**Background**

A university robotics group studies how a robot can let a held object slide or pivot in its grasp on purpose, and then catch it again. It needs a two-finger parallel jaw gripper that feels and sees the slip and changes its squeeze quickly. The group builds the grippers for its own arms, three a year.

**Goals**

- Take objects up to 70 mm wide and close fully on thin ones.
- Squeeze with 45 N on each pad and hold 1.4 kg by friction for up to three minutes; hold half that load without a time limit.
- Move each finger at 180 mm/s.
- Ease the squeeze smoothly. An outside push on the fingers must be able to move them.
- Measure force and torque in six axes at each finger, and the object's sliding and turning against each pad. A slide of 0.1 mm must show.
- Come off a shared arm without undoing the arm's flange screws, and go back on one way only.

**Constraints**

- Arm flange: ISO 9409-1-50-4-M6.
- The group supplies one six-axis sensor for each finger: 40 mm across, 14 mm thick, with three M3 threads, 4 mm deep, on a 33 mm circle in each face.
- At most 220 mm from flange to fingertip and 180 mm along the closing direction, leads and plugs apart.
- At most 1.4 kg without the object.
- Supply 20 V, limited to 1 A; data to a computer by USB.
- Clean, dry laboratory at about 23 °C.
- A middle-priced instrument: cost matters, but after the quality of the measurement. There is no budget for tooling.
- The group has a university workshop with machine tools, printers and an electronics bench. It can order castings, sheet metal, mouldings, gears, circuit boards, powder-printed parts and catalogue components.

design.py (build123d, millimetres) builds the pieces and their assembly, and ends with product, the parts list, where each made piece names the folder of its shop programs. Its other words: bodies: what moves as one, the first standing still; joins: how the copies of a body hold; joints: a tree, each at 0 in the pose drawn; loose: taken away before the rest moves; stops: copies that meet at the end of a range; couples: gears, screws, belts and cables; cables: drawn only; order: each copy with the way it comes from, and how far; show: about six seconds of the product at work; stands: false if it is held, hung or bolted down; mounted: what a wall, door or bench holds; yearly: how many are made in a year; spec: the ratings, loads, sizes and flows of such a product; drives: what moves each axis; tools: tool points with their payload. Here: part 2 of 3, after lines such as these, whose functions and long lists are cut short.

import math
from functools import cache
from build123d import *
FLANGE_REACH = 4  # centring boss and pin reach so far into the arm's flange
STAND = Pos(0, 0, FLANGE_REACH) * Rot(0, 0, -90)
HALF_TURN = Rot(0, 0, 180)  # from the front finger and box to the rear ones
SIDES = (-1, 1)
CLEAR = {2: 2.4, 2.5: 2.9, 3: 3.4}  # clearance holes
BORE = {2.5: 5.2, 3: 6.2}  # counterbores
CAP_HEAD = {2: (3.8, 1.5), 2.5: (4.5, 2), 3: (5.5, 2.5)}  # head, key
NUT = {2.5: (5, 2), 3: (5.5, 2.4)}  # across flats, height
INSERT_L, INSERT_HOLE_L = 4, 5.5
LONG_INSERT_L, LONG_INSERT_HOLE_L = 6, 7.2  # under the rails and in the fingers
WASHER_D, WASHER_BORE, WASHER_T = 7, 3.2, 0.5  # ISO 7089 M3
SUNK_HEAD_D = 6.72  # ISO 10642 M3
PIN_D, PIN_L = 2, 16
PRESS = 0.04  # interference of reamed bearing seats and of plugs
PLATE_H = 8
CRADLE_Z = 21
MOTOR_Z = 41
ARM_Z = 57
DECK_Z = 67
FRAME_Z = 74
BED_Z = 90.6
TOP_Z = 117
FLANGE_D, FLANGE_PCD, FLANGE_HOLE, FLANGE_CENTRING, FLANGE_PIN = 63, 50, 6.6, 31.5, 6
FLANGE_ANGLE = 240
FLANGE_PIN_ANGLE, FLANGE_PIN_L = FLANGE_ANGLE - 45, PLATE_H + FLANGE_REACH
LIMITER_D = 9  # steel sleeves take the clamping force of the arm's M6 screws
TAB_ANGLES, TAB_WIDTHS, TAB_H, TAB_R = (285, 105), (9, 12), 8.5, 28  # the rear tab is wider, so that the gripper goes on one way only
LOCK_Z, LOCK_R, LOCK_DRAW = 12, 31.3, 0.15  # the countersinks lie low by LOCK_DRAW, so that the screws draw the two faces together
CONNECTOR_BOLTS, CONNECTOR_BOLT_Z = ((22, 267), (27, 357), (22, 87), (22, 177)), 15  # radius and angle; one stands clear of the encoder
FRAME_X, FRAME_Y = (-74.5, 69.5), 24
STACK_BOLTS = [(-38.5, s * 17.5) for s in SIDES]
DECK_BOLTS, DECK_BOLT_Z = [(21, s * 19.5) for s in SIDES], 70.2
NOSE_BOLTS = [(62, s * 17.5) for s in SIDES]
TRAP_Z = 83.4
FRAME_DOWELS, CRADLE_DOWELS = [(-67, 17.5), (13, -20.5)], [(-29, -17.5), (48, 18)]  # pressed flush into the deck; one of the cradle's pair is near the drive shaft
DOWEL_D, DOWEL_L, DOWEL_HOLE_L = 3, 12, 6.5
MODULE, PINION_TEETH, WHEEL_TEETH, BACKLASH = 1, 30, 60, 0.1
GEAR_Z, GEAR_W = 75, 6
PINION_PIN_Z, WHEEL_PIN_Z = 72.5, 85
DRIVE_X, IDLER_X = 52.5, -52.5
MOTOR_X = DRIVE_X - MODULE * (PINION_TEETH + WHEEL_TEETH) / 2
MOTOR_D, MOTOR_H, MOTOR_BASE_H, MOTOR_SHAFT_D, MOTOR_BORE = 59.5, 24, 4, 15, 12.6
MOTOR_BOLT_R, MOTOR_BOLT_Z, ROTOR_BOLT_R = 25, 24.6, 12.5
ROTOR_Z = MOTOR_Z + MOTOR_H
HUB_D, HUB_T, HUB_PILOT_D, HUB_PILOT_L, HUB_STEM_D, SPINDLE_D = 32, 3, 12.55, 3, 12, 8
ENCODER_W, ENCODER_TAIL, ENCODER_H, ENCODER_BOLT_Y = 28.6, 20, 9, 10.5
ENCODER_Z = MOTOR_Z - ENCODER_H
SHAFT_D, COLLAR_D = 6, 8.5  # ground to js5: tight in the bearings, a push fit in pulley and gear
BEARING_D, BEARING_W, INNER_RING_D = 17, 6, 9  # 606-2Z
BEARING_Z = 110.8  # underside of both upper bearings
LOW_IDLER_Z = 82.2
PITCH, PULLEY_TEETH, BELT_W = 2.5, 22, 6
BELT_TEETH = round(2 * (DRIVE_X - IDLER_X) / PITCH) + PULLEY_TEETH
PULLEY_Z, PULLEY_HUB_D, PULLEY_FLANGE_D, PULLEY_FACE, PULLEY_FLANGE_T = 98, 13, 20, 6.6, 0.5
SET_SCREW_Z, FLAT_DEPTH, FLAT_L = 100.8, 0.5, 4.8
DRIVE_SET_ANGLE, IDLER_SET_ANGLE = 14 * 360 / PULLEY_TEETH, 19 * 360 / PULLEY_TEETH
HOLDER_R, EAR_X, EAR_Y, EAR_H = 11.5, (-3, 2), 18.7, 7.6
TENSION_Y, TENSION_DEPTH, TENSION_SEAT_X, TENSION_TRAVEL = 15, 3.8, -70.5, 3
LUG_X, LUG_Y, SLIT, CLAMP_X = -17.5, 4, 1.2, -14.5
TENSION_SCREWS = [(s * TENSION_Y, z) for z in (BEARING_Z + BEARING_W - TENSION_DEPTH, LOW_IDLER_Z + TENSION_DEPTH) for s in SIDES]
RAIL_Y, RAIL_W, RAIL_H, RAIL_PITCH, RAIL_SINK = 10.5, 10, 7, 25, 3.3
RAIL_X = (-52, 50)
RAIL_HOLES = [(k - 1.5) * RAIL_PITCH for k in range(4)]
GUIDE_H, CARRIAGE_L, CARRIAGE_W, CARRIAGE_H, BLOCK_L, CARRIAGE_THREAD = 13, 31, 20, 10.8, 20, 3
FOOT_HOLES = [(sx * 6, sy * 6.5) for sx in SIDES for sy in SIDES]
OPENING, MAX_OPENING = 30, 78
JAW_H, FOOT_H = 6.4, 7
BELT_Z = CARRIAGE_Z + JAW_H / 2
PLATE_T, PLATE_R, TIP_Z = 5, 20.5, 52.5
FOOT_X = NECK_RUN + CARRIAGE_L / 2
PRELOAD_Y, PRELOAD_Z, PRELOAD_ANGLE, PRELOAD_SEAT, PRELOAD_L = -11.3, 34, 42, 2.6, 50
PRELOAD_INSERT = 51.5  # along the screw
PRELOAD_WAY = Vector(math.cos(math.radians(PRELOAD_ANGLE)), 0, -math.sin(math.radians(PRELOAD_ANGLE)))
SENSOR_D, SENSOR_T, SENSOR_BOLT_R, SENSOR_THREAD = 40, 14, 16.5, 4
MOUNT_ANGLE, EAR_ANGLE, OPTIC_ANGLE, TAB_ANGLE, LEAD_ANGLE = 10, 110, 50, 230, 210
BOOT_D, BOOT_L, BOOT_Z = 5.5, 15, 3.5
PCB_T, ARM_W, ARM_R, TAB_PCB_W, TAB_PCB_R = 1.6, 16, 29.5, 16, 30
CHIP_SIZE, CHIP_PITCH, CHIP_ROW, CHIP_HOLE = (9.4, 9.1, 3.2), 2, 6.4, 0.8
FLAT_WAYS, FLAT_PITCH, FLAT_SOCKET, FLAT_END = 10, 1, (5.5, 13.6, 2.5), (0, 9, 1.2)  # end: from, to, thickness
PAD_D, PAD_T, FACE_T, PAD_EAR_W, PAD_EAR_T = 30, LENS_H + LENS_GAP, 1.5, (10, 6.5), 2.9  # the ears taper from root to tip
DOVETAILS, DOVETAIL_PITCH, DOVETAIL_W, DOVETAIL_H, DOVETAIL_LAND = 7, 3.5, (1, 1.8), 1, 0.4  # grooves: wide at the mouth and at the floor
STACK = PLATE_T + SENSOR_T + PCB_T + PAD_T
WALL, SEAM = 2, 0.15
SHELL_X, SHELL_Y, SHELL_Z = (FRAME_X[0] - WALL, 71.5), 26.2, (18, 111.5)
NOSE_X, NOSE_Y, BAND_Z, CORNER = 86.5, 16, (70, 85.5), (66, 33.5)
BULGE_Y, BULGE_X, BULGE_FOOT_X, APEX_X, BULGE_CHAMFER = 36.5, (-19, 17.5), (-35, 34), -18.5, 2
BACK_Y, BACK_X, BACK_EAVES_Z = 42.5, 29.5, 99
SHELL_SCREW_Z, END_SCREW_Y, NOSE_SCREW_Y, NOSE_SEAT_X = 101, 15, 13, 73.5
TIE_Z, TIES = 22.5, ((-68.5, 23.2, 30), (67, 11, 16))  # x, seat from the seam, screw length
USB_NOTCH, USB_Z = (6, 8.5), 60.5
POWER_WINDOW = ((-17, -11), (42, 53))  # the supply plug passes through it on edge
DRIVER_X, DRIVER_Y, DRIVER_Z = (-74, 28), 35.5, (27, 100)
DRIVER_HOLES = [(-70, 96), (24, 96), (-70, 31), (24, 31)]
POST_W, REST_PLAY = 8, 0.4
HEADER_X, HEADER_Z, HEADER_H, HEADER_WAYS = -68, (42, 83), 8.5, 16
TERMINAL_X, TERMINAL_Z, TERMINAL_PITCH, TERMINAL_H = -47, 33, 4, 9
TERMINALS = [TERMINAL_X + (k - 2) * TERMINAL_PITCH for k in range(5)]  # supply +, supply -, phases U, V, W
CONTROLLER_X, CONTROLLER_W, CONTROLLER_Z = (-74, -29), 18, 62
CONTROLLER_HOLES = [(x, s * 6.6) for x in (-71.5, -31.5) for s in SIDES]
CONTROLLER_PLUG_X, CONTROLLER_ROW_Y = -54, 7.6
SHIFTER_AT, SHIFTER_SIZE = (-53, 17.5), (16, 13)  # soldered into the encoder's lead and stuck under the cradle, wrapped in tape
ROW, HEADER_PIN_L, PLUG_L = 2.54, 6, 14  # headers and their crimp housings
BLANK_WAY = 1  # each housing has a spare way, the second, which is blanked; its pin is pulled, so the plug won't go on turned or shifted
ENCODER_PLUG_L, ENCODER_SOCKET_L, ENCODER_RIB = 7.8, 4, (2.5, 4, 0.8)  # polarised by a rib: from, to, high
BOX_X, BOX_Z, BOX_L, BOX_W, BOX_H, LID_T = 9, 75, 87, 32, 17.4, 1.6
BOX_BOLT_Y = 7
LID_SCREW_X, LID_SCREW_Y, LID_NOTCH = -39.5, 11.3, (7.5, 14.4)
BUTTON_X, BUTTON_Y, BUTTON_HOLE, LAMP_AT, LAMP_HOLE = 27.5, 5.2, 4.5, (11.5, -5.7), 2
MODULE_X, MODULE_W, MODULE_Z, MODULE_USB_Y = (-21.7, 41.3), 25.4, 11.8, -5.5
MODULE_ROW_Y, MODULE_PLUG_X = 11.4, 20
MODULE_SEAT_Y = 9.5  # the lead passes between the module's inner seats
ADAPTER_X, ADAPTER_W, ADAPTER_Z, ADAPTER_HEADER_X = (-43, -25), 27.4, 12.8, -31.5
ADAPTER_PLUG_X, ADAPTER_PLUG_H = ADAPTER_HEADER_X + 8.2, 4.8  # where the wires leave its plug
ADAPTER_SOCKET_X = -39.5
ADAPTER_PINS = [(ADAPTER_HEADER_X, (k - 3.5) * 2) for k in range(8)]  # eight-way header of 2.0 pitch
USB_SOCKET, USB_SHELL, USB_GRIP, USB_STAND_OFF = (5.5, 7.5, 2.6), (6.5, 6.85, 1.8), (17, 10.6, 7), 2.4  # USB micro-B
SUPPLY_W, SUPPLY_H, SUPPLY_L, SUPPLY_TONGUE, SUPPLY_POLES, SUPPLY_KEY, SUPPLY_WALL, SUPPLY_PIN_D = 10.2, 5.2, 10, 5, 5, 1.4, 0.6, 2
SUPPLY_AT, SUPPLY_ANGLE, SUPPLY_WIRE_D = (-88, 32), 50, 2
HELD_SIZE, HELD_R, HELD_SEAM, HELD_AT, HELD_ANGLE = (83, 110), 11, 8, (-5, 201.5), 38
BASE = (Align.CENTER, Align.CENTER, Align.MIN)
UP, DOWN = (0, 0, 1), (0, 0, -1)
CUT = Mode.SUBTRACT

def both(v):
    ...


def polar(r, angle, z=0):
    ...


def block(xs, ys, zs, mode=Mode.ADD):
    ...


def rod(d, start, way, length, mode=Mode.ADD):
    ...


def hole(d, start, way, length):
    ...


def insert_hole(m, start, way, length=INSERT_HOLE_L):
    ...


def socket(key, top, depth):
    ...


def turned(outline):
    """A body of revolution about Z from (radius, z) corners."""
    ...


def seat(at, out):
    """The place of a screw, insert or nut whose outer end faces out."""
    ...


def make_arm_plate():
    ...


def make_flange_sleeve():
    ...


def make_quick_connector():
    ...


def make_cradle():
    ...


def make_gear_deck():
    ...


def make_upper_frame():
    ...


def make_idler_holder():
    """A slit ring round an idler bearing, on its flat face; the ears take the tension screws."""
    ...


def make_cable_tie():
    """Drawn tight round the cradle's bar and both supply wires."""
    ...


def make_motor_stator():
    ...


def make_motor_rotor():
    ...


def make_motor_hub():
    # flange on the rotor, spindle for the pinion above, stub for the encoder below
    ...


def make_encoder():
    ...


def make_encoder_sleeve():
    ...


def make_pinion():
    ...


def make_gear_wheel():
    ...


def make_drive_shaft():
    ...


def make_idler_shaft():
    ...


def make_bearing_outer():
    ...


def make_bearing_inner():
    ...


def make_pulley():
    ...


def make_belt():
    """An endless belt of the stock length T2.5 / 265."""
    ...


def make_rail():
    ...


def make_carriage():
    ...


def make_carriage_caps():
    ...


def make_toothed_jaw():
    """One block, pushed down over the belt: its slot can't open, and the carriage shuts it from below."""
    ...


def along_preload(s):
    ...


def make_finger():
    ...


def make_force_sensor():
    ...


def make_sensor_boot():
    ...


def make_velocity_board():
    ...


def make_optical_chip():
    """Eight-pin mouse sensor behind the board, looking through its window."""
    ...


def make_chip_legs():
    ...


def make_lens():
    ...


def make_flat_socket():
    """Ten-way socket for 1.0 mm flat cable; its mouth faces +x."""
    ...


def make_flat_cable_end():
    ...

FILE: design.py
def make_pad_body():
    top, (mouth, floor), (root, tip) = PAD_T - FACE_T, DOVETAIL_W, PAD_EAR_W
    with BuildPart() as pad:
        Cylinder(PAD_D / 2, top, align=BASE)
        with BuildSketch(Plane.YZ):  # the dovetails fill with the face's glue, and key it to the print
            with GridLocations(DOVETAIL_PITCH, 1, DOVETAILS, 1):
                half = [(floor / 2, top - DOVETAIL_H), (mouth / 2, top - DOVETAIL_LAND), (mouth / 2, top)]
                Polygon(*half, *[(-x, z) for x, z in half[::-1]], align=None)
        extrude(amount=PAD_D, both=True, mode=CUT)
        with BuildSketch(), PolarLocations(0, 3, EAR_ANGLE):
            Polygon((PAD_D / 2 - 2, -root / 2), (PLATE_R, -tip / 2), (PLATE_R, tip / 2), (PAD_D / 2 - 2, root / 2), align=None)
        extrude(amount=PAD_EAR_T)
        with PolarLocations(SENSOR_BOLT_R, 3, EAR_ANGLE):
            hole(CLEAR[3], (0, 0, 0), UP, PAD_EAR_T)
            hole(BORE[3], (0, 0, PAD_EAR_T), UP, PAD_T)
    return pad.part


def make_pad_face():
    with BuildPart() as face:
        with BuildSketch():
            Circle(PAD_D / 2)
            with PolarLocations(SENSOR_BOLT_R, 3, EAR_ANGLE):
                Circle(BORE[3] / 2, mode=CUT)
        extrude(amount=FACE_T)
    return face.part


# ---------------------------------------------------------------- shell

def skin(side, w):
    """The faceted body of the front (-1) or rear (1) half, w under its surface."""
    end, corner, nose, rim = SHELL_X[0] + w, SHELL_X[1] - 0.7 * w, NOSE_X - w, side * (SHELL_Y - w)
    (low, top), (band_low, band_top), seam = (SHELL_Z[0] + w, SHELL_Z[1] - w), BAND_Z, side * (SEAM - w)
    cheek, flat = (CORNER[0] - 0.4 * w, side * (CORNER[1] - w)), side * (NOSE_Y - 0.45 * w)
    # corners by letter, the small ones on the seam; each word of facets is one flat face
    p = dict(a=(end, seam, top), b=(corner, seam, top), c=(nose, seam, band_top), d=(nose, seam, band_low), e=(corner, seam, low), f=(end, seam, low),
             T=(corner, rim, top), K=(corner, rim, low), H=(nose, flat, band_top), I=(nose, flat, band_low), E=(*cheek, band_top), G=(*cheek, band_low),
             P=(end, rim, top))
    facets = "abcdef aPATb AET TEH EGIH GKI bTHc cHId dIKe"
    if side < 0:
        y, (x0, x1), (foot0, foot1) = w - BULGE_Y, BULGE_X, BULGE_FOOT_X
        x0, x1, foot0, apex = x0 + 0.3 * w, x1 - 0.3 * w, foot0 + 0.3 * w, APEX_X + 0.3 * w
        p.update(A=(apex, rim, top), B=(foot0, rim, band_top), C=(x0, y, band_top), D=(x1, y, band_top), F=(x1, y, band_low), L=(x1, y, low), M=(x0, y, low),
                 N=(foot0, rim, low), J=(foot1, rim, low), R=(end, rim, low))
        facets += " afRP PRNBA ABC BNMC ACD CMLFD ADE DFGE FLJ FJG GJK feKJLMNR"
    else:
        x, y, eaves = BACK_X - 0.2 * w, BACK_Y - w, BACK_EAVES_Z - 0.5 * w
        p.update(A=(x, rim, top), C=(x, y, eaves), M=(x, y, low), Q=(end, y, eaves), R=(end, y, low))
        facets += " afRQP PQCA QRMC ACE CMG CGE MKG feKMR"
    return Solid(Shell([Face(Wire.make_polygon([p[k] for k in facet])) for facet in facets.split()])).fix()


def shell_half(side):
    """Wall, openings and screw seats that both halves have."""
    outside, box_y = skin(side, 0), BULGE_Y if side < 0 else BACK_Y
    with BuildPart() as bosses:
        rod(9, (FRAME_X[1], side * NOSE_SCREW_Y, SHELL_SCREW_Z), (1, 0, 0), NOSE_X)
        for x, depth, _ in TIES:
            d, reach = (9.6, SHELL_Y) if side < 0 else (8, 14)
            rod(d, (x, side * SEAM, TIE_Z), (0, side, 0), reach)
        for z in both(BOX_BOLT_Y):
            rod(8, (BOX_X, side * box_y, BOX_Z + z), (0, -side, 0), INSERT_L)
        add(outside, mode=Mode.INTERSECT)
    add(outside)
    add(skin(side, WALL), mode=CUT)
    block((FRAME_X[0], FRAME_X[1] + 0.2), both(SHELL_Y - WALL), (ARM_Z - 1, TOP_Z), CUT)
    add(bosses.part)
    hole(FLANGE_D + 1, (0, 0, 0), UP, CRADLE_Z)
    block((SHELL_X[0], FRAME_X[0]), both(USB_NOTCH[0]), (USB_Z - USB_NOTCH[1] / 2, USB_Z + USB_NOTCH[1] / 2), CUT)
    hole(CLEAR[3], (SHELL_X[0], side * END_SCREW_Y, SHELL_SCREW_Z), (1, 0, 0), WALL)
    hole(CLEAR[3], (FRAME_X[1], side * NOSE_SCREW_Y, SHELL_SCREW_Z), (1, 0, 0), NOSE_X)
    hole(BORE[3] + 0.4, (NOSE_SEAT_X, side * NOSE_SCREW_Y, SHELL_SCREW_Z), (1, 0, 0), NOSE_X)
    for z in both(BOX_BOLT_Y):
        insert_hole(3, (BOX_X, side * box_y, BOX_Z + z), (0, -side, 0), INSERT_L)


def make_front_shell():
    with BuildPart() as shell:
        shell_half(-1)
        with BuildSketch(Plane.YZ):  # the bulge's lower edge is bevelled
            y, z, c = -BULGE_Y, SHELL_Z[0], BULGE_CHAMFER
            Polygon((y, z), (y + c, z), (y, z + c), align=None)
        extrude(amount=NOSE_X, both=True, mode=CUT)
        block((SHELL_X[0], FRAME_X[0]), *POWER_WINDOW, CUT)
        for x, depth, _ in TIES:
            rod(7, (x, -1, TIE_Z), (0, 1, 0), 1 + SEAM)  # the halves meet on these lands
            hole(CLEAR[3], (x, SEAM, TIE_Z), (0, -1, 0), BULGE_Y)
            hole(BORE[3], (x, -depth, TIE_Z), (0, -1, 0), BULGE_Y)
    return shell.part


def make_rear_shell():
    with BuildPart() as shell:
        shell_half(1)
        for x, _, _ in TIES:
            insert_hole(3, (x, SEAM, TIE_Z), (0, 1, 0), 12)
        x, z = DRIVER_HOLES[2]  # rest behind the driver's free corner
        block((FRAME_X[0], x + POST_W / 2), (DRIVER_Y + PCB_T + REST_PLAY, BACK_Y - WALL), (z - POST_W / 2, z + POST_W / 2))
    return shell.part


# ---------------------------------------------------------------- electronics

def usb_socket(mouth, way, y, z):
    """USB micro-B socket with its mouth at x = mouth, opening toward way."""
    (long, wide, high), (_, slot_w, slot_h) = USB_SOCKET, USB_SHELL
    block((mouth, mouth - way * long), (y - wide / 2, y + wide / 2), (z - high / 2, z + high / 2))
    block((mouth, mouth - way * (long - 0.8)), (y - slot_w / 2, y + slot_w / 2), (z - (slot_h - PRESS) / 2, z + (slot_h - PRESS) / 2), CUT)


def live_ways(ways, rows):
    """The places of a plug's contacts: all but the blanked way of its first row."""
    return [((k - (ways - 1) / 2) * ROW, (row - (rows - 1) / 2) * ROW) for row in range(rows) for k in range(ways) if (k, row) != (BLANK_WAY, 0)]


def header_pins(place, ways, rows, mode=Mode.ADD):
    """Square pins of a header, or their holes in the plug that sits at place."""
    with Locations(place), Locations(*live_ways(ways, rows)):
        block(both(0.32), both(0.32 - PRESS / 2 * (mode == CUT)), (0, HEADER_PIN_L), mode)


def make_driver_board():
    with BuildPart() as board:
        block(DRIVER_X, (DRIVER_Y, DRIVER_Y + PCB_T), DRIVER_Z)
        for x, z in DRIVER_HOLES:
            hole(3.2, (x, DRIVER_Y, z), (0, 1, 0), PCB_T)
        with Locations(Plane((HEADER_X, DRIVER_Y + PCB_T, sum(HEADER_Z) / 2), UP, (0, 1, 0))), GridLocations(ROW, ROW, HEADER_WAYS, 2):
            block(both(0.32), both(0.32), (0, 1.6))  # tails of the header's pins
    return board.part


def make_driver_parts():
    face = DRIVER_Y
    with BuildPart() as parts:
        block((HEADER_X - ROW, HEADER_X + ROW), (face - HEADER_H, face), HEADER_Z)
        header_pins(DRIVER_PLUG, 5, 2)
        block((TERMINALS[0] - 2.5, TERMINALS[-1] + 2.5), (face - TERMINAL_H, face), (TERMINAL_Z - 4, TERMINAL_Z + 4))
        for x in TERMINALS:
            hole(2.4, (x, face - TERMINAL_H, TERMINAL_Z), (0, 1, 0), 1.5)
        block((-49, -41), (face - 1.2, face), (68, 76))  # gate driver
        for x in (-28, -18):  # three half bridges
            for z in (58, 70, 82):
                block((x - 3, x + 3), (face - 1.2, face), (z - 2.5, z + 2.5))
        for x in (-52, -40):  # supply capacitors
            rod(10, (x, face, 50), (0, -1, 0), 10)
    return parts.part


def make_controller_board():
    with BuildPart() as board:
        block(CONTROLLER_X, both(CONTROLLER_W / 2), (CONTROLLER_Z, CONTROLLER_Z + PCB_T))
        with Locations(*CONTROLLER_HOLES):
            hole(2.3, (0, 0, CONTROLLER_Z), UP, PCB_T)
    return board.part


def make_controller_parts():
    z = CONTROLLER_Z
    with BuildPart() as parts:
        usb_socket(CONTROLLER_X[0], -1, 0, z - USB_SOCKET[2] / 2)
        block((-48, -34), both(4.5), (z - 2, z))  # processor module
        for y in both(CONTROLLER_ROW_Y):
            block((CONTROLLER_PLUG_X - 5 * ROW, CONTROLLER_PLUG_X + 5 * ROW), (y - ROW / 2, y + ROW / 2), (z - ROW, z))
        header_pins(SENSE_PLUG, 6, 1)
        header_pins(PWM_PLUG, 9, 1)
    return parts.part


def make_level_shifter():
    long, wide = SHIFTER_SIZE
    with BuildPart() as shifter:
        block(both(long / 2), both(wide / 2), (-PCB_T, 0))
        with GridLocations(3.4, 1, 4, 1):
            block(both(1.3), both(0.7), (-PCB_T - 1, -PCB_T))
        with GridLocations(ROW, wide - ROW, 6, 2):  # solder pads of the lead's cores
            rod(1.6, (0, 0, -PCB_T), DOWN, 0.6)
    return shifter.part


def crimp_plug(ways, rows):
    """A crimp housing of 2.54 pitch, its mating face on z = 0; one way is blanked as a key."""
    with BuildPart() as plug:
        block(both(ways * ROW / 2), both(rows * ROW / 2), (0, PLUG_L))
        with Locations(*live_ways(ways, rows)):
            block(both(0.8), both(0.8), (PLUG_L - 0.8, PLUG_L), CUT)
        header_pins(Pos(), ways, rows, CUT)
    return plug.part


def make_plug_5():
    """The encoder's plug: its rib passes the socket's keyway one way only."""
    start, end, high = ENCODER_RIB
    with BuildPart() as plug:
        block(both(2.5 * ROW), both(ROW / 2), (0, ENCODER_PLUG_L))
        block((start, end), (0, ROW / 2 + high), (0, ENCODER_PLUG_L))
        with GridLocations(ROW, ROW, 5, 1):
            block(both(0.8), both(0.8), (ENCODER_PLUG_L - 0.8, ENCODER_PLUG_L), CUT)
    return plug.part


def make_plug_6():
    return crimp_plug(6, 1)


def make_plug_9():
    return crimp_plug(9, 1)


def make_plug_2x5():
    return crimp_plug(5, 2)


def make_usb_plug():
    (tongue, shell_w, shell_h), (long, wide, high) = USB_SHELL, USB_GRIP
    with BuildPart() as plug:
        block((0, long), both(wide / 2), both(high / 2))
        fillet(plug.edges().filter_by(Axis.X), 2)
        rod(6, (long, 0, 0), (1, 0, 0), 7)
        block((-tongue, 0), both(shell_w / 2), both(shell_h / 2))
    return plug.part


def supply_body(xs, inset=0, mode=Mode.ADD):
    """Two corners are cut off, so that it goes together one way only."""
    w, h = SUPPLY_W / 2 - inset, SUPPLY_H / 2 - inset
    half = [(-w, -h), (w - SUPPLY_KEY, -h), (w, SUPPLY_KEY - h)]
    with BuildSketch(Plane.YZ.offset(xs[0])) as section:
        Polygon(*half, *[(y, -z) for y, z in half[::-1]], align=None)
    extrude(section.sketch, amount=xs[1] - xs[0], mode=mode)


def make_supply_plug():
    with BuildPart() as plug:
        supply_body((-SUPPLY_L, 0))
        supply_body((-SUPPLY_TONGUE, 0), SUPPLY_WALL, CUT)
        for y in both(SUPPLY_POLES / 2):
            rod(SUPPLY_PIN_D, (-SUPPLY_TONGUE, y, 0), (1, 0, 0), SUPPLY_TONGUE - 1)
    return plug.part


def make_supply_socket():
    with BuildPart() as body:
        supply_body((0, SUPPLY_L))
        supply_body((-SUPPLY_TONGUE, 0), SUPPLY_WALL)
        for y in both(SUPPLY_POLES / 2):
            hole(SUPPLY_PIN_D, (-SUPPLY_TONGUE, y, 0), (1, 0, 0), SUPPLY_TONGUE)
    return body.part


def make_side_box():
    end, side, inner = BOX_L / 2, BOX_W / 2, BOX_W / 2 - WALL
    usb_z = MODULE_Z + PCB_T + USB_SOCKET[2] / 2
    with BuildPart() as box:
        block(both(end), both(side), (0, BOX_H))
        block(both(end - WALL), both(inner), (WALL, BOX_H), CUT)
        block((-end, WALL - end), both(ADAPTER_W / 2 + 0.3), (ADAPTER_Z, BOX_H), CUT)  # the adapter's edge lies on the end wall
        for s in SIDES:
            block((-end, LID_SCREW_X + 3.5), (s * (LID_SCREW_Y - 3.5), s * inner), (0, ADAPTER_Z))
            insert_hole(2.5, (LID_SCREW_X, s * LID_SCREW_Y, ADAPTER_Z), DOWN)
            hole(CLEAR[3], (0, s * BOX_BOLT_Y, 0), UP, WALL)
            for x in (MODULE_X[0] + 3, MODULE_X[1] - 10):  # side guides of the module
                block((x - 1, x + 1), (s * (MODULE_W / 2 + 0.2), s * inner), (WALL, MODULE_Z + PCB_T))
            block((end - WALL, end - 1), (s * (inner - 2.4), s * inner), (BOX_H - 3.4, BOX_H - 1.6), CUT)  # pockets for the lid's hooks
            # seats of the module
            block((MODULE_X[0] - 2, MODULE_X[0] + 4), (s * MODULE_SEAT_Y, s * inner), (WALL, MODULE_Z))
            block((MODULE_X[0] - 2, MODULE_X[0] - 0.2), (s * MODULE_SEAT_Y, s * inner), (WALL, MODULE_Z + PCB_T))
        block((MODULE_X[1] - 3, end - WALL), both(8), (WALL, MODULE_Z))
        block((end - WALL, end), (MODULE_USB_Y - 5.7, MODULE_USB_Y + 5.7), (usb_z - 3.9, BOX_H), CUT)
    return box.part


def make_box_lid():
    end, inner = BOX_L / 2, BOX_W / 2 - WALL
    with BuildPart() as lid:
        block(both(end), both(BOX_W / 2), (BOX_H, BOX_H + LID_T))
        for s in SIDES:
            rod(5, (LID_SCREW_X, s * LID_SCREW_Y, BOX_H), DOWN, BOX_H - ADAPTER_Z - PCB_T)
            hole(CLEAR[2.5], (LID_SCREW_X, s * LID_SCREW_Y, ADAPTER_Z), UP, BOX_H)
            hole(BUTTON_HOLE, (BUTTON_X, s * BUTTON_Y, BOX_H), UP, LID_T)
            ys = (s * (inner - 2.2), s * (inner - 0.2))  # hooks, which also hold the module down
            block((end - WALL - 4, end - WALL - 0.2), ys, (MODULE_Z + PCB_T, BOX_H))
            block((end - WALL - 4, end - 1.2), ys, (BOX_H - 3.2, BOX_H - 1.8))
            rod(3, (MODULE_X[0] + 3, s * 11, BOX_H), DOWN, BOX_H - MODULE_Z - PCB_T)
        block((-end, LID_NOTCH[0] - end), both(LID_NOTCH[1] / 2), (BOX_H, BOX_H + LID_T), CUT)
        hole(LAMP_HOLE, (*LAMP_AT, BOX_H), UP, LID_T)
    return lid.part


def make_module_board():
    with BuildPart() as board:
        block(MODULE_X, both(MODULE_W / 2), (MODULE_Z, MODULE_Z + PCB_T))
    return board.part


def make_module_parts():
    top = MODULE_Z + PCB_T
    with BuildPart() as parts:
        usb_socket(MODULE_X[1], 1, MODULE_USB_Y, top + USB_SOCKET[2] / 2)
        block((MODULE_X[0] + 6, MODULE_X[0] + 24), both(8), (top, top + 3))  # processor under its shield
        block((LAMP_AT[0] - 1, LAMP_AT[0] + 1), (LAMP_AT[1] - 1, LAMP_AT[1] + 1), (top, top + 0.8))
        for s in SIDES:
            block((BUTTON_X - 2, BUTTON_X + 2), (s * BUTTON_Y - 1.6, s * BUTTON_Y + 1.6), (top, top + 1.6))
            rod(2, (BUTTON_X, s * BUTTON_Y, top), UP, 2.6)
        with Locations(MODULE_PLUG):  # an angled header: its plug lies flat under the board
            block(both(4.5 * ROW), both(ROW / 2), (-ROW, 0))
        header_pins(MODULE_PLUG, 9, 1)
    return parts.part


def make_adapter_board():
    with BuildPart() as board:
        block(ADAPTER_X, both(ADAPTER_W / 2), (0, PCB_T))
        for y in both(LID_SCREW_Y):
            hole(2.7, (LID_SCREW_X, y, 0), UP, PCB_T)
        with Locations(*ADAPTER_PINS):
            hole(CHIP_HOLE, (0, 0, 0), UP, PCB_T)
    return board.part


def make_adapter_socket():
    """Shrouded, polarised eight-way socket of 2.0 pitch under the adapter, with its plug in; the wires leave along the box."""
    high = ADAPTER_PLUG_H
    with BuildPart() as body:
        block((ADAPTER_HEADER_X - 1.4, ADAPTER_PLUG_X - 2), both(9), (-high, 0))
        block((ADAPTER_HEADER_X, ADAPTER_PLUG_X), both(8.4), (0.6 - high, -0.6))
        block((ADAPTER_HEADER_X, ADAPTER_PLUG_X), both(1.5), (-high, -0.6))  # the plug's key, in the shroud's slot
        with Locations(*ADAPTER_PINS):
            block(both(0.25), both(0.25), (0, PCB_T + 1))
            block((ADAPTER_PLUG_X - ADAPTER_HEADER_X - 0.8, ADAPTER_PLUG_X - ADAPTER_HEADER_X), both(0.7), (-high / 2 - 0.8, 0.8 - high / 2), CUT)
    return body.part


def make_held_box():
    with BuildPart() as box:
        with BuildSketch():
            RectangleRounded(*HELD_SIZE, HELD_R)
        extrude(amount=OPENING / 2, both=True)
        fillet(box.edges().group_by(Axis.Z)[0] + box.edges().group_by(Axis.Z)[-1], 2)
        with BuildSketch(Plane.XY.offset(HELD_SEAM - OPENING / 2)):  # seam of its lid
            Rectangle(*(2 * size for size in HELD_SIZE))
            RectangleRounded(HELD_SIZE[0] - 1, HELD_SIZE[1] - 1, HELD_R - 0.5, mode=CUT)
        extrude(amount=0.6, mode=CUT)
        with BuildSketch():
            RectangleRounded(HELD_SIZE[0] - 2.4, HELD_SIZE[1] - 2.4, HELD_R - 1.2)
        extrude(amount=OPENING / 2 - 1.2, both=True, mode=CUT)
    return box.part


# ---------------------------------------------------------------- standard parts

@cache
def make_cap_screw(m, length):
    head, key = CAP_HEAD[m]
    with BuildPart() as screw:
        turned([(0, -length), (0.38 * m, -length), (m / 2, 0.12 * m - length), (m / 2, 0), (head / 2, 0), (head / 2, 0.9 * m), (head / 2 - 0.1 * m, m), (0, m)])
        socket(key, m, 0.55 * m)
    return screw.part


@cache
def make_button_screw(length):
    with BuildPart() as screw:
        turned([(0, -length), (1.15, -length), (1.5, 0.36 - length), (1.5, 0), (2.85, 0), (2.85, 0.25), (2.6, 0.66), (2, 1.25), (1.2, 1.65), (0, 1.65)])
        socket(2, 1.65, 1.1)
    return screw.part


def make_sunk_screw(length):
    with BuildPart() as screw:
        turned([(0, -length), (1.15, -length), (1.5, 0.36 - length), (1.5, 1.5 - SUNK_HEAD_D / 2), (SUNK_HEAD_D / 2, 0), (0, 0)])
        socket(2, 0, 1.1)
    return screw.part


def make_washer():
    with BuildPart() as washer:
        Cylinder(WASHER_D / 2, WASHER_T, align=BASE)
        hole(WASHER_BORE, (0, 0, 0), UP, WASHER_T)
    return washer.part


def make_tapping_screw():
    with BuildPart() as screw:
        turned([(0, -6.5), (0.2, -6.5), (1.1, -4.74), (1.1, 0), (2.1, 0), (2.1, 1.06), (1.4, 1.83), (0, 1.83)])
        with PolarLocations(0, 2, 0, 180):
            block(both(1.1), both(0.25), (0.9, 2), CUT)
    return screw.part


def make_set_screw():
    with BuildPart() as screw:
        turned([(0, -4), (1.15, -4), (1.5, -3.64), (1.5, 0), (0, 0)])
        socket(1.5, 0, 1.5)
    return screw.part


@cache
def make_nut(m):
    with BuildPart() as nut:
        with BuildSketch():
            RegularPolygon(NUT[m][0] / 2, 6, major_radius=False)
            Circle(m / 2, mode=CUT)
        extrude(amount=NUT[m][1])
    return nut.part


@cache
def make_insert(m, length=INSERT_L):
    with BuildPart() as insert:
        rod(m + 1, (0, 0, 0), DOWN, length)
        hole(m, (0, 0, 0), DOWN, length)
    return insert.part


def make_dowel(d, length):
    r, c = d / 2, d / 10
    with BuildPart() as dowel:
        turned([(0, 0), (r - c, 0), (r, c), (r, length - c), (r - c, length), (0, length)])
    return dowel.part


def make_spring_pin():
    with BuildPart() as pin:
        rod(PIN_D, (-PIN_L / 2, 0, 0), (1, 0, 0), PIN_L)
        hole(PIN_D - 0.8, (-PIN_L / 2, 0, 0), (1, 0, 0), PIN_L)
        block(both(PIN_L / 2), both(0.1), (0, PIN_D), CUT)
    return pin.part


# ---------------------------------------------------------------- places, in the gripper's frame

TURNS = (Rot(0, 0, 0), HALF_TURN)
MOTOR = Pos(MOTOR_X, 0, MOTOR_Z)
ENCODER = Pos(MOTOR_X, 0, ENCODER_Z)
DRIVE = Pos(DRIVE_X, 0, 0) * Rot(0, 0, DRIVE_SET_ANGLE)
IDLER = Pos(IDLER_X, 0, 0) * Rot(0, 0, IDLER_SET_ANGLE)
PINION_ANGLE = 180 / PINION_TEETH - DRIVE_SET_ANGLE * WHEEL_TEETH / PINION_TEETH  # a gap meets the wheel's tooth
ROTOR = Pos(MOTOR_X, 0, 0) * Rot(0, 0, PINION_ANGLE)
BEARINGS = [Pos(DRIVE_X, 0, DECK_Z), Pos(DRIVE_X, 0, BEARING_Z), Pos(IDLER_X, 0, LOW_IDLER_Z), Pos(IDLER_X, 0, BEARING_Z)]
HOLDERS = [Pos(IDLER_X, 0, LOW_IDLER_Z), Pos(IDLER_X, 0, BEARING_Z + BEARING_W) * Rot(180, 0, 0)]
FINGER_X = -OPENING / 2 - STACK
RAILS = [Pos(0, y, BED_Z) for y in both(RAIL_Y)]
CARRIAGES = [turn * Pos(FINGER_X + FOOT_X, -RAIL_Y, BED_Z) for turn in TURNS]
FINGERS = [turn * Pos(FINGER_X, 0, TOP_Z) for turn in TURNS]
SENSORS = [finger * Pos(PLATE_T, 0, TIP_Z) * Plane.YZ.location for finger in FINGERS]
TIP_BOARDS = [sensor * Pos(0, 0, SENSOR_T) for sensor in SENSORS]
OPTICS = [board * Rot(0, 0, OPTIC_ANGLE + 120 * k) for board in TIP_BOARDS for k in range(3)]
PADS = [board * Pos(0, 0, PCB_T) for board in TIP_BOARDS]
WASHERS = [finger * seat(along_preload(PRELOAD_SEAT), -PRELOAD_WAY) for finger in FINGERS]
DOWELS = [Pos(*p, DECK_Z) for p in FRAME_DOWELS] + [Pos(*p, FRAME_Z - DOWEL_L) for p in CRADLE_DOWELS]
BOXES = [Pos(BOX_X, 0, BOX_Z) * turn * Pos(0, -y, 0) * Plane.XZ.location for turn, y in zip(TURNS, (BULGE_Y, BACK_Y))]
ADAPTERS = [box * Pos(0, 0, ADAPTER_Z) for box in BOXES]
TIP_SOCKET_R = TAB_PCB_R - FLAT_SOCKET[0] / 2 - 0.75
FLAT_SOCKETS = [*(pad * Rot(0, 0, TAB_ANGLE) * Pos(TIP_SOCKET_R, 0, 0) for pad in PADS),
                *(adapter * Pos(ADAPTER_SOCKET_X, 0, PCB_T) * HALF_TURN for adapter in ADAPTERS)]
USB_PLUGS = [*(box * Pos(MODULE_X[1] + USB_STAND_OFF, MODULE_USB_Y, MODULE_Z + PCB_T + USB_SOCKET[2] / 2) for box in BOXES),
             Pos(CONTROLLER_X[0] - USB_STAND_OFF, 0, CONTROLLER_Z - USB_SOCKET[2] / 2) * HALF_TURN]
ENCODER_SOCKET = Plane((ENCODER_SOCKET_L - ENCODER_TAIL, 0, ENCODER_H / 2), (0, 1, 0), (-1, 0, 0)).location
ENCODER_PLUG = ENCODER * ENCODER_SOCKET
SENSE_PLUG = Plane((CONTROLLER_PLUG_X, CONTROLLER_ROW_Y, CONTROLLER_Z - ROW), (1, 0, 0), DOWN).location
PWM_PLUG = Plane((CONTROLLER_PLUG_X, -CONTROLLER_ROW_Y, CONTROLLER_Z - ROW), (1, 0, 0), DOWN).location
DRIVER_PLUG = Plane((HEADER_X, DRIVER_Y - HEADER_H, HEADER_Z[0] + 2.5 * ROW), UP, (0, -1, 0)).location
MODULE_PLUG = Plane((MODULE_PLUG_X, MODULE_ROW_Y - ROW / 2, MODULE_Z - ROW / 2), (1, 0, 0), (0, -1, 0)).location

SUPPLY = Pos(*SUPPLY_AT, SUPPLY_H / 2 - FLANGE_REACH) * Rot(0, 0, SUPPLY_ANGLE)
HELD = Pos(0, *HELD_AT) * Plane.YZ.location * Rot(0, 0, HELD_ANGLE)


def circle_of(place, r, count, angle, z, out):
    return [place * seat(polar(r, angle + 360 * k / count, z), out) for k in range(count)]


# Screws by their job: places, front before rear
SCREWS = {
    "Lock screw": [seat(polar(LOCK_R, a, LOCK_Z), polar(1, a)) for a in TAB_ANGLES],
    "Connector screw": [seat(polar(*bolt, CONNECTOR_BOLT_Z), DOWN) for bolt in CONNECTOR_BOLTS],
    "Motor screw": circle_of(Pos(MOTOR_X, 0, 0), MOTOR_BOLT_R, 4, 45, MOTOR_BOLT_Z, DOWN),
    "Hub screw": circle_of(ROTOR, ROTOR_BOLT_R, 4, 45, ROTOR_Z + HUB_T, UP),
    "Encoder screw": [ENCODER * seat((0, y, 0), DOWN) for y in both(ENCODER_BOLT_Y)],
    "Stack screw": [seat((*p, ARM_Z), DOWN) for p in STACK_BOLTS],
    "Deck screw": [seat((*p, DECK_BOLT_Z), DOWN) for p in DECK_BOLTS] + [seat((*p, ARM_Z), DOWN) for p in NOSE_BOLTS],
    "Rail screw": [rail * Pos(x, 0, RAIL_H - RAIL_SINK) for rail in RAILS for x in RAIL_HOLES],
    "Tension screw": [seat((TENSION_SEAT_X, y, z), (-1, 0, 0)) for y, z in TENSION_SCREWS],
    "Clamp screw": [holder * seat((CLAMP_X, -LUG_Y, BEARING_W / 2), (0, -1, 0)) for holder in HOLDERS],
    "Set screw": [shaft * seat((SHAFT_D / 2 - FLAT_DEPTH + 4, 0, SET_SCREW_Z), (1, 0, 0)) for shaft in (DRIVE, IDLER)],
    "Foot screw": [carriage * Pos(*p, GUIDE_H + JAW_H + FOOT_H) for carriage in CARRIAGES for p in FOOT_HOLES],
    "Preload screw": [washer * Pos(0, 0, WASHER_T) for washer in WASHERS],
    "Sensor screw": [p for sensor in SENSORS for p in circle_of(sensor, SENSOR_BOLT_R, 3, MOUNT_ANGLE, -PLATE_T, DOWN)],
    "Pad screw": [p for pad in PADS for p in circle_of(pad, SENSOR_BOLT_R, 3, EAR_ANGLE, PAD_EAR_T, UP)],
    "Driver screw": [seat((x, DRIVER_Y + PCB_T, z), (0, 1, 0)) for x, z in (*DRIVER_HOLES[:2], DRIVER_HOLES[3])],
    "Controller screw": [seat((*p, CONTROLLER_Z), DOWN) for p in CONTROLLER_HOLES[:2]],
    "End screw": [seat((SHELL_X[0], y, SHELL_SCREW_Z), (-1, 0, 0)) for y in both(END_SCREW_Y)],
    "Nose screw": [seat((NOSE_SEAT_X, y, SHELL_SCREW_Z), (1, 0, 0)) for y in both(NOSE_SCREW_Y)],
    "Long tie screw": [seat((TIES[0][0], -TIES[0][1], TIE_Z), (0, -1, 0))],
    "Short tie screw": [seat((TIES[1][0], -TIES[1][1], TIE_Z), (0, -1, 0))],
    "Box screw": [box * Pos(0, y, WALL) for box in BOXES for y in both(BOX_BOLT_Y)],
    "Lid screw": [box * Pos(LID_SCREW_X, y, BOX_H + LID_T) for box in BOXES for y in both(LID_SCREW_Y)],
}
CAP_SCREWS = {"Connector screw": (3, 10), "Motor screw": (3, 20), "Hub screw": (3, 6), "Encoder screw": (2, 12), "Stack screw": (3, 30),
              "Deck screw": (3, 16), "Rail screw": (3, 10), "Tension screw": (2.5, 20), "Clamp screw": (2.5, 12), "Foot screw": (2.5, 16),
              "Preload screw": (3, PRELOAD_L), "Sensor screw": (3, 8), "Pad screw": (3, 8), "Nose screw": (3, 8),
              "Long tie screw": (3, TIES[0][2]), "Short tie screw": (3, TIES[1][2]), "Box screw": (3, 6), "Lid screw": (2.5, 10)}


def under(screws, depth):
    """Places on the screws' axes, depth under their heads."""
    return [place * Pos(0, 0, -depth) for place in screws]


# Heat-set inserts: the copy that takes each, and its place
INSERTS = {
    "Insert M3": [(host, place) for host, places in (
        ("Quick connector-1", under(SCREWS["Lock screw"], LOCK_R - TAB_R)),
        ("Cradle-1", under(SCREWS["Connector screw"], CRADLE_Z - CONNECTOR_BOLT_Z) + under(SCREWS["Driver screw"][2:], PCB_T)),
        ("Gear deck-1", under(SCREWS["Deck screw"][2:], DECK_Z - ARM_Z)),
        ("Upper frame-1", under(SCREWS["Driver screw"][:2], PCB_T) + under(SCREWS["End screw"], WALL) + under(SCREWS["Nose screw"], NOSE_SEAT_X - FRAME_X[1])),
        ("Front shell-1", under(SCREWS["Box screw"][:2], WALL)),
        ("Rear shell-1", under(SCREWS["Box screw"][2:], WALL) + [seat((x, SEAM, TIE_Z), (0, -1, 0)) for x, _, _ in TIES]),
    ) for place in places],
    "Rail insert": [("Upper frame-1", place) for place in under(SCREWS["Rail screw"], RAIL_H - RAIL_SINK)],
    "Finger insert": [(f"Finger-{k + 1}", finger * seat(along_preload(PRELOAD_INSERT), PRELOAD_WAY)) for k, finger in enumerate(FINGERS)],
    "Insert M2.5": [(f"Idler holder-{k + 1}", holder * seat((EAR_X[1], y, TENSION_DEPTH), (1, 0, 0))) for k, holder in enumerate(HOLDERS) for y in both(TENSION_Y)]
    + [(f"Side box-{k + 1}", box * Pos(LID_SCREW_X, y, ADAPTER_Z)) for k, box in enumerate(BOXES) for y in both(LID_SCREW_Y)],
}


def placed(piece, places=(Pos(),)):
    return [STAND * place * piece for place in places]


def screws(job):
    return placed(make_cap_screw(*CAP_SCREWS[job]), SCREWS[job])


if __name__ == "__main__":
    assembly = Compound(children=[
        STAND * make_upper_frame(),  # Upper frame-1
        STAND * make_gear_deck(),  # Gear deck-1
        STAND * make_cradle(),  # Cradle-1
        STAND * make_quick_connector(),  # Quick connector-1
        STAND * make_arm_plate(),  # Arm plate-1
        *placed(make_flange_sleeve(), circle_of(Pos(), FLANGE_PCD / 2, 4, FLANGE_ANGLE, 0, UP)),  # Flange sleeve
        STAND * Pos(polar(FLANGE_PCD / 2, FLANGE_PIN_ANGLE, -FLANGE_REACH)) * make_dowel(FLANGE_PIN, FLANGE_PIN_L),  # Flange pin-1
        STAND * make_front_shell(),  # Front shell-1
        STAND * make_rear_shell(),  # Rear shell-1
        STAND * MOTOR * make_motor_stator(),  # Motor stator-1
        STAND * ROTOR * Pos(0, 0, MOTOR_Z) * make_motor_rotor(),  # Motor rotor-1
        STAND * ROTOR * Pos(0, 0, ROTOR_Z) * make_motor_hub(),  # Motor hub-1
        STAND * ENCODER * make_encoder(),  # Encoder-1
        STAND * ENCODER * make_encoder_sleeve(),  # Encoder sleeve-1
        STAND * ROTOR * Pos(0, 0, GEAR_Z + GEAR_W) * Rot(180, 0, 0) * make_pinion(),  # Pinion-1
        STAND * DRIVE * Pos(0, 0, GEAR_Z) * make_gear_wheel(),  # Gear wheel-1
        *placed(make_spring_pin(), [ROTOR * Pos(0, 0, PINION_PIN_Z), DRIVE * Pos(0, 0, WHEEL_PIN_Z)]),  # Spring pin
        STAND * DRIVE * make_drive_shaft(),  # Drive shaft-1
        STAND * IDLER * make_idler_shaft(),  # Idler shaft-1
        *placed(make_bearing_outer(), BEARINGS),  # Bearing outer ring
        *placed(make_bearing_inner(), BEARINGS),  # Bearing inner ring
        *placed(make_pulley(), [DRIVE, IDLER]),  # Pulley
        STAND * Pos(0, 0, BELT_Z) * make_belt(),  # Belt-1
        *placed(make_idler_holder(), HOLDERS),  # Idler holder
        *placed(make_rail(), RAILS),  # Rail
        *placed(make_carriage(), CARRIAGES),  # Carriage
        *placed(make_carriage_caps(), CARRIAGES),  # Carriage caps
        *placed(make_toothed_jaw(), [c * Pos(0, 0, GUIDE_H) for c in CARRIAGES]),  # Toothed jaw
        *placed(make_finger(), FINGERS),  # Finger
        *placed(make_force_sensor(), SENSORS),  # Force sensor
        *placed(make_sensor_boot(), [s * seat(polar(SENSOR_D / 2 - 1, LEAD_ANGLE, BOOT_Z), polar(1, LEAD_ANGLE)) for s in SENSORS]),  # Sensor boot
        *placed(make_velocity_board(), TIP_BOARDS),  # Velocity board
        *placed(make_optical_chip(), OPTICS),  # Optical chip
        *placed(make_chip_legs(), OPTICS),  # Chip legs
        *placed(make_lens(), OPTICS),  # Lens
        *placed(make_flat_socket(), FLAT_SOCKETS),  # Flat cable socket
        *placed(make_flat_cable_end(), FLAT_SOCKETS),  # Flat cable end
        *placed(make_pad_body(), PADS),  # Pad body
        *placed(make_pad_face(), [pad * Pos(0, 0, PAD_T - FACE_T) for pad in PADS]),  # Pad face
        STAND * make_driver_board(),  # Driver board-1
        STAND * make_driver_parts(),  # Driver parts-1
        STAND * make_controller_board(),  # Controller board-1
        STAND * make_controller_parts(),  # Controller parts-1
        STAND * Pos(*SHIFTER_AT, ARM_Z) * make_level_shifter(),  # Level shifter-1
        STAND * ENCODER_PLUG * make_plug_5(),  # Five-way plug-1
        STAND * SENSE_PLUG * make_plug_6(),  # Six-way plug-1
        *placed(make_plug_9(), [PWM_PLUG, *(box * MODULE_PLUG for box in BOXES)]),  # Nine-way plug
        STAND * DRIVER_PLUG * make_plug_2x5(),  # Driver plug-1
        *placed(make_side_box(), BOXES),  # Side box
        *placed(make_box_lid(), BOXES),  # Box lid
        *placed(make_module_board(), BOXES),  # Sensor controller board
        *placed(make_module_parts(), BOXES),  # Sensor controller parts
        *placed(make_adapter_board(), ADAPTERS),  # Adapter board
        *placed(make_adapter_socket(), ADAPTERS),  # Adapter socket
        *placed(make_usb_plug(), USB_PLUGS),  # USB plug
        STAND * make_cable_tie(),  # Cable tie-1
        STAND * SUPPLY * make_supply_plug(),  # Supply plug-1
        STAND * SUPPLY * make_supply_socket(),  # Supply socket-1
        *placed(make_sunk_screw(8), SCREWS["Lock screw"]),  # Lock screw
        *placed(make_button_screw(8), SCREWS["End screw"]),  # End screw
        *placed(make_button_screw(6), SCREWS["Driver screw"]),  # Driver screw
        *placed(make_tapping_screw(), SCREWS["Controller screw"]),  # Controller screw
        *placed(make_set_screw(), SCREWS["Set screw"]),  # Set screw
        *screws("Connector screw"),  # Connector screw
        *screws("Motor screw"),  # Motor screw
        *screws("Hub screw"),  # Hub screw
        *screws("Encoder screw"),  # Encoder screw
        *screws("Stack screw"),  # Stack screw
        *screws("Deck screw"),  # Deck screw
        *screws("Rail screw"),  # Rail screw
        *screws("Tension screw"),  # Tension screw
        *screws("Clamp screw"),  # Clamp screw
        *screws("Foot screw"),  # Foot screw
        *screws("Preload screw"),  # Preload screw
        *screws("Sensor screw"),  # Sensor screw
        *screws("Pad screw"),  # Pad screw
        *screws("Nose screw"),  # Nose screw
        *screws("Long tie screw"),  # Long tie screw
        *screws("Short tie screw"),  # Short tie screw
        *screws("Box screw"),  # Box screw
        *screws("Lid screw"),  # Lid screw
        *placed(make_washer(), WASHERS),  # Preload washer
        *placed(make_dowel(DOWEL_D, DOWEL_L), DOWELS),  # Dowel
        *placed(make_nut(3), [Pos(*p, TRAP_Z) for p in STACK_BOLTS + DECK_BOLTS]),  # Nut M3
        *placed(make_nut(2.5), [h * seat((CLAMP_X, LUG_Y, BEARING_W / 2), (0, 1, 0)) for h in HOLDERS]),  # Nut M2.5
        *placed(make_insert(3), [place for _, place in INSERTS["Insert M3"]]),  # Insert M3
        *placed(make_insert(3, LONG_INSERT_L), [place for _, place in INSERTS["Rail insert"]]),  # Rail insert
        *placed(make_insert(3, LONG_INSERT_L), [place for _, place in INSERTS["Finger insert"]]),  # Finger insert
        *placed(make_insert(2.5), [place for _, place in INSERTS["Insert M2.5"]]),  # Insert M2.5
        STAND * HELD * make_held_box(),  # Held box-1
    ])


# ---------------------------------------------------------------- the product

def world(x, y, z):
    """A direction of the gripper's frame, as the product stands."""
    return [round(y, 3), round(-x, 3), round(z, 3)]


def spot(x, y, z):
    """A point of the gripper's frame, as the product stands."""
    return world(x, y, z + FLANGE_REACH)


def point(place, *local):
    return tuple((place * Pos(*local)).position)


def heading(place, *local):
    return tuple(Vector(point(place, *local)) - place.position)


def copies(name, *numbers):
    return [f"{name}-{n}" for n in numbers]


def job(name):
    return copies(name, *range(1, len(SCREWS[name]) + 1))


def share(name, each, k):
    """The copies of a piece that belong to the front (0) or rear (1) finger or box."""
    return copies(name, *range(k * each + 1, (k + 1) * each + 1))


def tapped(d, start, end):
    return {"male": False, "d": d, "pitch": {2: 0.4, 2.5: 0.45, 3: 0.5}[d], "from": list(start), "to": list(end)}


def tapped_circle(d, r, count, angle, z0, z1):
    return [tapped(d, polar(r, a, z0), polar(r, a, z1)) for a in (angle + 360 * k / count for k in range(count))]


def made(folder, material, finish, **more):
    return {"folder": folder, "material": material, "finish": finish, **more}


def bought(name, material, finish, grams, **more):
    return {"bought": name, "material": material, "finish": finish, "grams": grams, **more}


WHITE, GREY, BLACK, GREEN = "#f1eee8 plastic", "#45433f plastic", "black plastic", "#2c7a3f plastic"
MOTOR_NAME = "brushless gimbal motor 5208, hollow shaft, 20 V 1 A, 0.2 N m running, 0.4 N m at stall, 400 rpm"
ENCODER_NAME = "modular capacitive incremental encoder, 4096 counts, 5 V"
BEARING_NAME = "ball bearing 606-2Z, 6 x 17 x 6"
GUIDE_NAME = f"profile rail and carriage miniature 10, cut {RAIL_X[1] - RAIL_X[0]} long"
SENSOR_NAME = "six-axis force/torque sensor 40 x 14 with its lead, 240 N, 4 N m"
CHIP_NAME = "optical mouse sensor chip, DIP-8, 3200 cpi, 3.3 V"
DRIVER_NAME = "three-phase motor driver board, six PWM inputs, 8 to 60 V 5 A"
CONTROLLER_NAME = "dual-core microcontroller module 45 x 18, USB 5 V 0.5 W"
SUPPLY_NAME = "keyed two-pole connector pair XT30, 15 A"
MODULE_NAME = "dual-core microcontroller module 63 x 25.4, USB 5 V 0.5 W"

PIECES = {
    "Upper frame": made("upper_frame", "PLA", WHITE),
    "Gear deck": made("gear_deck", "ABS", WHITE),  # it roofs the motor's room, where PLA would soften round the bearing and the dowels
    "Cradle": made("cradle", "ABS", WHITE),  # printed like the PLA parts, but it bears the stalled motor's 80 C
    "Quick connector": made("quick_connector", "PA12", GREY),
    "Arm plate": made("arm_plate", "PA12", GREY),
    "Front shell": made("front_shell", "PA12", GREY),
    "Rear shell": made("rear_shell", "PA12", GREY),
    "Motor hub": made("motor_hub", "aluminium 6061-T6", "aluminium"),
    "Pinion": made("pinion", "acetal (POM)", "white plastic"),
    "Gear wheel": made("gear_wheel", "acetal (POM)", "white plastic"),
    "Drive shaft": made("drive_shaft", "stainless steel 303", "stainless steel"),
    "Idler shaft": made("idler_shaft", "stainless steel 303", "stainless steel"),
    "Idler holder": made("idler_holder", "PLA", WHITE),
    "Toothed jaw": made("toothed_jaw", "PLA", WHITE),
    "Finger": made("finger", "PLA", WHITE),
    "Velocity board": made("velocity_board", "FR4", GREEN),
    "Pad body": made("pad_body", "PLA", WHITE),
    "Pad face": made("pad_face", "rubber", WHITE),  # polyurethane rubber of 95 Shore A
    "Side box": made("side_box", "PLA", WHITE),
    "Box lid": made("box_lid", "PLA", WHITE),
    "Adapter board": made("adapter_board", "FR4", GREEN),
    "Motor stator": bought(MOTOR_NAME, "aluminium, steel and copper", "black anodised", 110,
                           threads=tapped_circle(3, MOTOR_BOLT_R, 4, 45, 0, MOTOR_BASE_H) + tapped_circle(2, ENCODER_BOLT_Y, 2, 90, 0, 4)),
    "Motor rotor": bought(MOTOR_NAME, "aluminium, steel and magnets", "black anodised", 85, threads=tapped_circle(3, ROTOR_BOLT_R, 4, 45, MOTOR_H, MOTOR_H - 4)),
    "Encoder": bought(ENCODER_NAME, "PBT", BLACK, 13),
    "Encoder sleeve": bought(ENCODER_NAME, "PBT", "blue plastic", 0.5, flexible=True),
    "Spring pin": bought("slotted spring pin ISO 8752 2 x 16, heavy duty, 2.82 kN", "spring steel", "oiled spring steel", 0.24, flexible=True),
    "Bearing outer ring": bought(BEARING_NAME, "bearing steel", "steel", 4.6),
    "Bearing inner ring": bought(BEARING_NAME, "bearing steel", "steel", 1.5),
    "Pulley": bought("timing pulley T2.5, 22 teeth, 6 mm belt, bore 6", "aluminium 6061", "aluminium", 6,
                     threads=[tapped(3, (SHAFT_D / 2, 0, SET_SCREW_Z), (PULLEY_HUB_D / 2, 0, SET_SCREW_Z))]),
    "Belt": bought(f"timing belt T2.5, 6 wide, endless, {BELT_TEETH * PITCH:.0f} long, {BELT_TEETH} teeth, steel cords", "polyurethane", "#c9c8b4 plastic", 2.4,
                   flexible=True),
    "Rail": bought(GUIDE_NAME, "bearing steel", "ground steel", 46),
    "Carriage": bought(GUIDE_NAME, "bearing steel", "ground steel", 23, threads=[tapped(2.5, (*p, GUIDE_H), (*p, GUIDE_H - CARRIAGE_THREAD)) for p in FOOT_HOLES]),
    "Carriage caps": bought(GUIDE_NAME, "acetal", BLACK, 2),
    "Force sensor": bought(SENSOR_NAME, "stainless steel and aluminium", "stainless steel", 49,
                           threads=tapped_circle(3, SENSOR_BOLT_R, 3, MOUNT_ANGLE, 0, SENSOR_THREAD)
                           + tapped_circle(3, SENSOR_BOLT_R, 3, EAR_ANGLE, SENSOR_T, SENSOR_T - SENSOR_THREAD)),
    "Sensor boot": bought(SENSOR_NAME, "rubber", "black rubber", 1),
    "Optical chip": bought(CHIP_NAME, "epoxy", BLACK, 0.5),
    "Chip legs": bought(CHIP_NAME, "copper", "tin", 0.1),
    "Lens": bought("optical mouse lens with light guide", "PC", "clear", 0.6),
    "Flat cable socket": bought("flat cable socket, 10 ways, 1.0 pitch, with latch", "PBT", "#b9b09c plastic", 0.3),
    "Flat cable end": bought("stiffened end of a flat flexible cable, 10 ways, 1.0 pitch, 0.5 A", "PET", "#2456a0 plastic", 0.1),
    "Driver board": bought(DRIVER_NAME, "FR4", "#17301f plastic", 25),
    "Driver parts": bought(DRIVER_NAME, "epoxy and copper", BLACK, 14),
    "Controller board": bought(CONTROLLER_NAME, "FR4", "#1f5f78 plastic", 3),
    "Controller parts": bought(CONTROLLER_NAME, "epoxy and copper", BLACK, 3),
    "Level shifter": bought("four-channel level shifter module, 5 V to 3.3 V", "FR4", "#1f4f9a plastic", 1.5),
    "Sensor controller board": bought(MODULE_NAME, "FR4", BLACK, 5),
    "Sensor controller parts": bought(MODULE_NAME, "epoxy and copper", "#3a3a3a plastic", 5),
    "Adapter socket": bought("keyed side-entry header and plug, 8 ways, 2.0 pitch", "PA6", "white plastic", 0.7),
    "Five-way plug": bought("plug with polarising rib, 5 ways, 2.54 pitch, 3 A", "PA6", BLACK, 0.6),
    "Six-way plug": bought("crimp plug with blanking key, 6 ways, 2.54 pitch, 3 A", "PA6", BLACK, 0.9),
    "Nine-way plug": bought("crimp plug with blanking key, 9 ways, 2.54 pitch, 3 A", "PA6", BLACK, 1.3),
    "Driver plug": bought("crimp plug with blanking key, 2 x 5 ways, 2.54 pitch, 3 A", "PA6", BLACK, 1.4),
    "USB plug": bought("USB lead with moulded micro-B end, 5 V 2 A", "PVC", BLACK, 2.7),
    "Cable tie": bought("cable tie 2.5 x 100, nylon, 80 N", "PA66", "white plastic", 0.15, flexible=True),
    "Supply plug": bought(SUPPLY_NAME, "PA6 and brass", "#e3cf8a plastic", 0.9),
    "Supply socket": bought(SUPPLY_NAME, "PA6 and brass", "#e3cf8a plastic", 1),
    "Flange sleeve": bought(f"compression limiter M6, {FLANGE_HOLE} x {LIMITER_D} x {PLATE_H}", "steel", "zinc steel", 1.8),
    "Flange pin": {"bought": f"ISO2338 {FLANGE_PIN}x{FLANGE_PIN_L}"},
    "Preload washer": {"bought": "ISO7089 M3", "finish": "stainless steel"},
    "Lock screw": {"bought": "ISO10642 M3x8", "finish": "stainless steel"},
    "End screw": {"bought": "ISO7380 M3x8", "finish": "stainless steel"},
    "Driver screw": {"bought": "ISO7380 M3x6", "finish": "stainless steel"},
    "Controller screw": {"bought": "TAPPING 2.2x6.5"},
    "Set screw": {"bought": "ISO4026 M3x4"},
    **{name: {"bought": f"ISO4762 M{m}x{length}", "finish": "stainless steel"} for name, (m, length) in CAP_SCREWS.items()},
    "Dowel": {"bought": f"ISO2338 {DOWEL_D}x{DOWEL_L}"},
    "Nut M3": {"bought": "ISO4032 M3"},
    "Nut M2.5": {"bought": "ISO4032 M2.5"},
    "Insert M3": {"bought": "INSERT M3x4"},
    "Rail insert": {"bought": f"INSERT M3x{LONG_INSERT_L}"},
    "Finger insert": {"bought": f"INSERT M3x{LONG_INSERT_L}"},
    "Insert M2.5": {"bought": "INSERT M2.5x4"},
    "Held box": bought("clear storage box 110 x 83 x 30", "PS", "clear", 33, prop=True),
}


def inserts_in(host):
    return [(f"{name}-{k + 1}", place) for name, inserts in INSERTS.items() for k, (where, place) in enumerate(inserts) if where == host]


def finger_body(k):
    once = ("Carriage", "Carriage caps", "Toothed jaw", "Finger", "Preload screw", "Preload washer", "Force sensor", "Sensor boot", "Velocity board", "Flat cable socket",
            "Flat cable end", "Pad body", "Pad face")
    thrice = ("Sensor screw", "Pad screw", "Optical chip", "Chip legs", "Lens")
    return [*(f"{name}-{k + 1}" for name in once), *(c for name in thrice for c in share(name, 3, k)), *share("Foot screw", 4, k),
            *(name for name, _ in inserts_in(f"Finger-{k + 1}"))]


JOINS = [[f"{name}-{k + 1}", host, "press"] for name, inserts in INSERTS.items() for k, (host, _) in enumerate(inserts)] + [
    ["Spring pin-1", "Pinion-1", "press"], ["Spring pin-1", "Motor hub-1", "press"], ["Spring pin-2", "Gear wheel-1", "press"],
    ["Spring pin-2", "Drive shaft-1", "press"],
    ["Encoder sleeve-1", "Motor hub-1", "clamp"], ["Cable tie-1", "Cradle-1", "tie"], *[[dowel, "Gear deck-1", "press"] for dowel in copies("Dowel", 1, 2, 3, 4)],
    ["Flange pin-1", "Arm plate-1", "press"], *[[sleeve, "Arm plate-1", "press"] for sleeve in copies("Flange sleeve", 1, 2, 3, 4)],
    ["Bearing outer ring-1", "Gear deck-1", "press"], ["Bearing outer ring-2", "Upper frame-1", "press"],
    ["Bearing outer ring-3", "Idler holder-1", "clamp"], ["Bearing outer ring-4", "Idler holder-2", "clamp"],
    ["Bearing inner ring-1", "Drive shaft-1", "press"], ["Bearing inner ring-2", "Drive shaft-1", "press"], ["Bearing inner ring-3", "Idler shaft-1", "press"],
    ["Bearing inner ring-4", "Idler shaft-1", "press"],
    ["Level shifter-1", "Cradle-1", "glue"], *[[f"Flat cable end-{n}", f"Flat cable socket-{n}", "press"] for n in (1, 2, 3, 4)],
    ["Five-way plug-1", "Encoder-1", "press"], ["Six-way plug-1", "Controller parts-1", "press"], ["Nine-way plug-1", "Controller parts-1", "press"],
    ["Driver plug-1", "Driver parts-1", "press"], ["USB plug-3", "Controller parts-1", "press"],
    *[[f"Tension screw-{n}", f"Insert M2.5-{m}", "glue"] for n, m in ((1, 4), (2, 3), (3, 1), (4, 2))],
    *[[screw, "Motor rotor-1", "glue"] for screw in job("Hub screw")]]
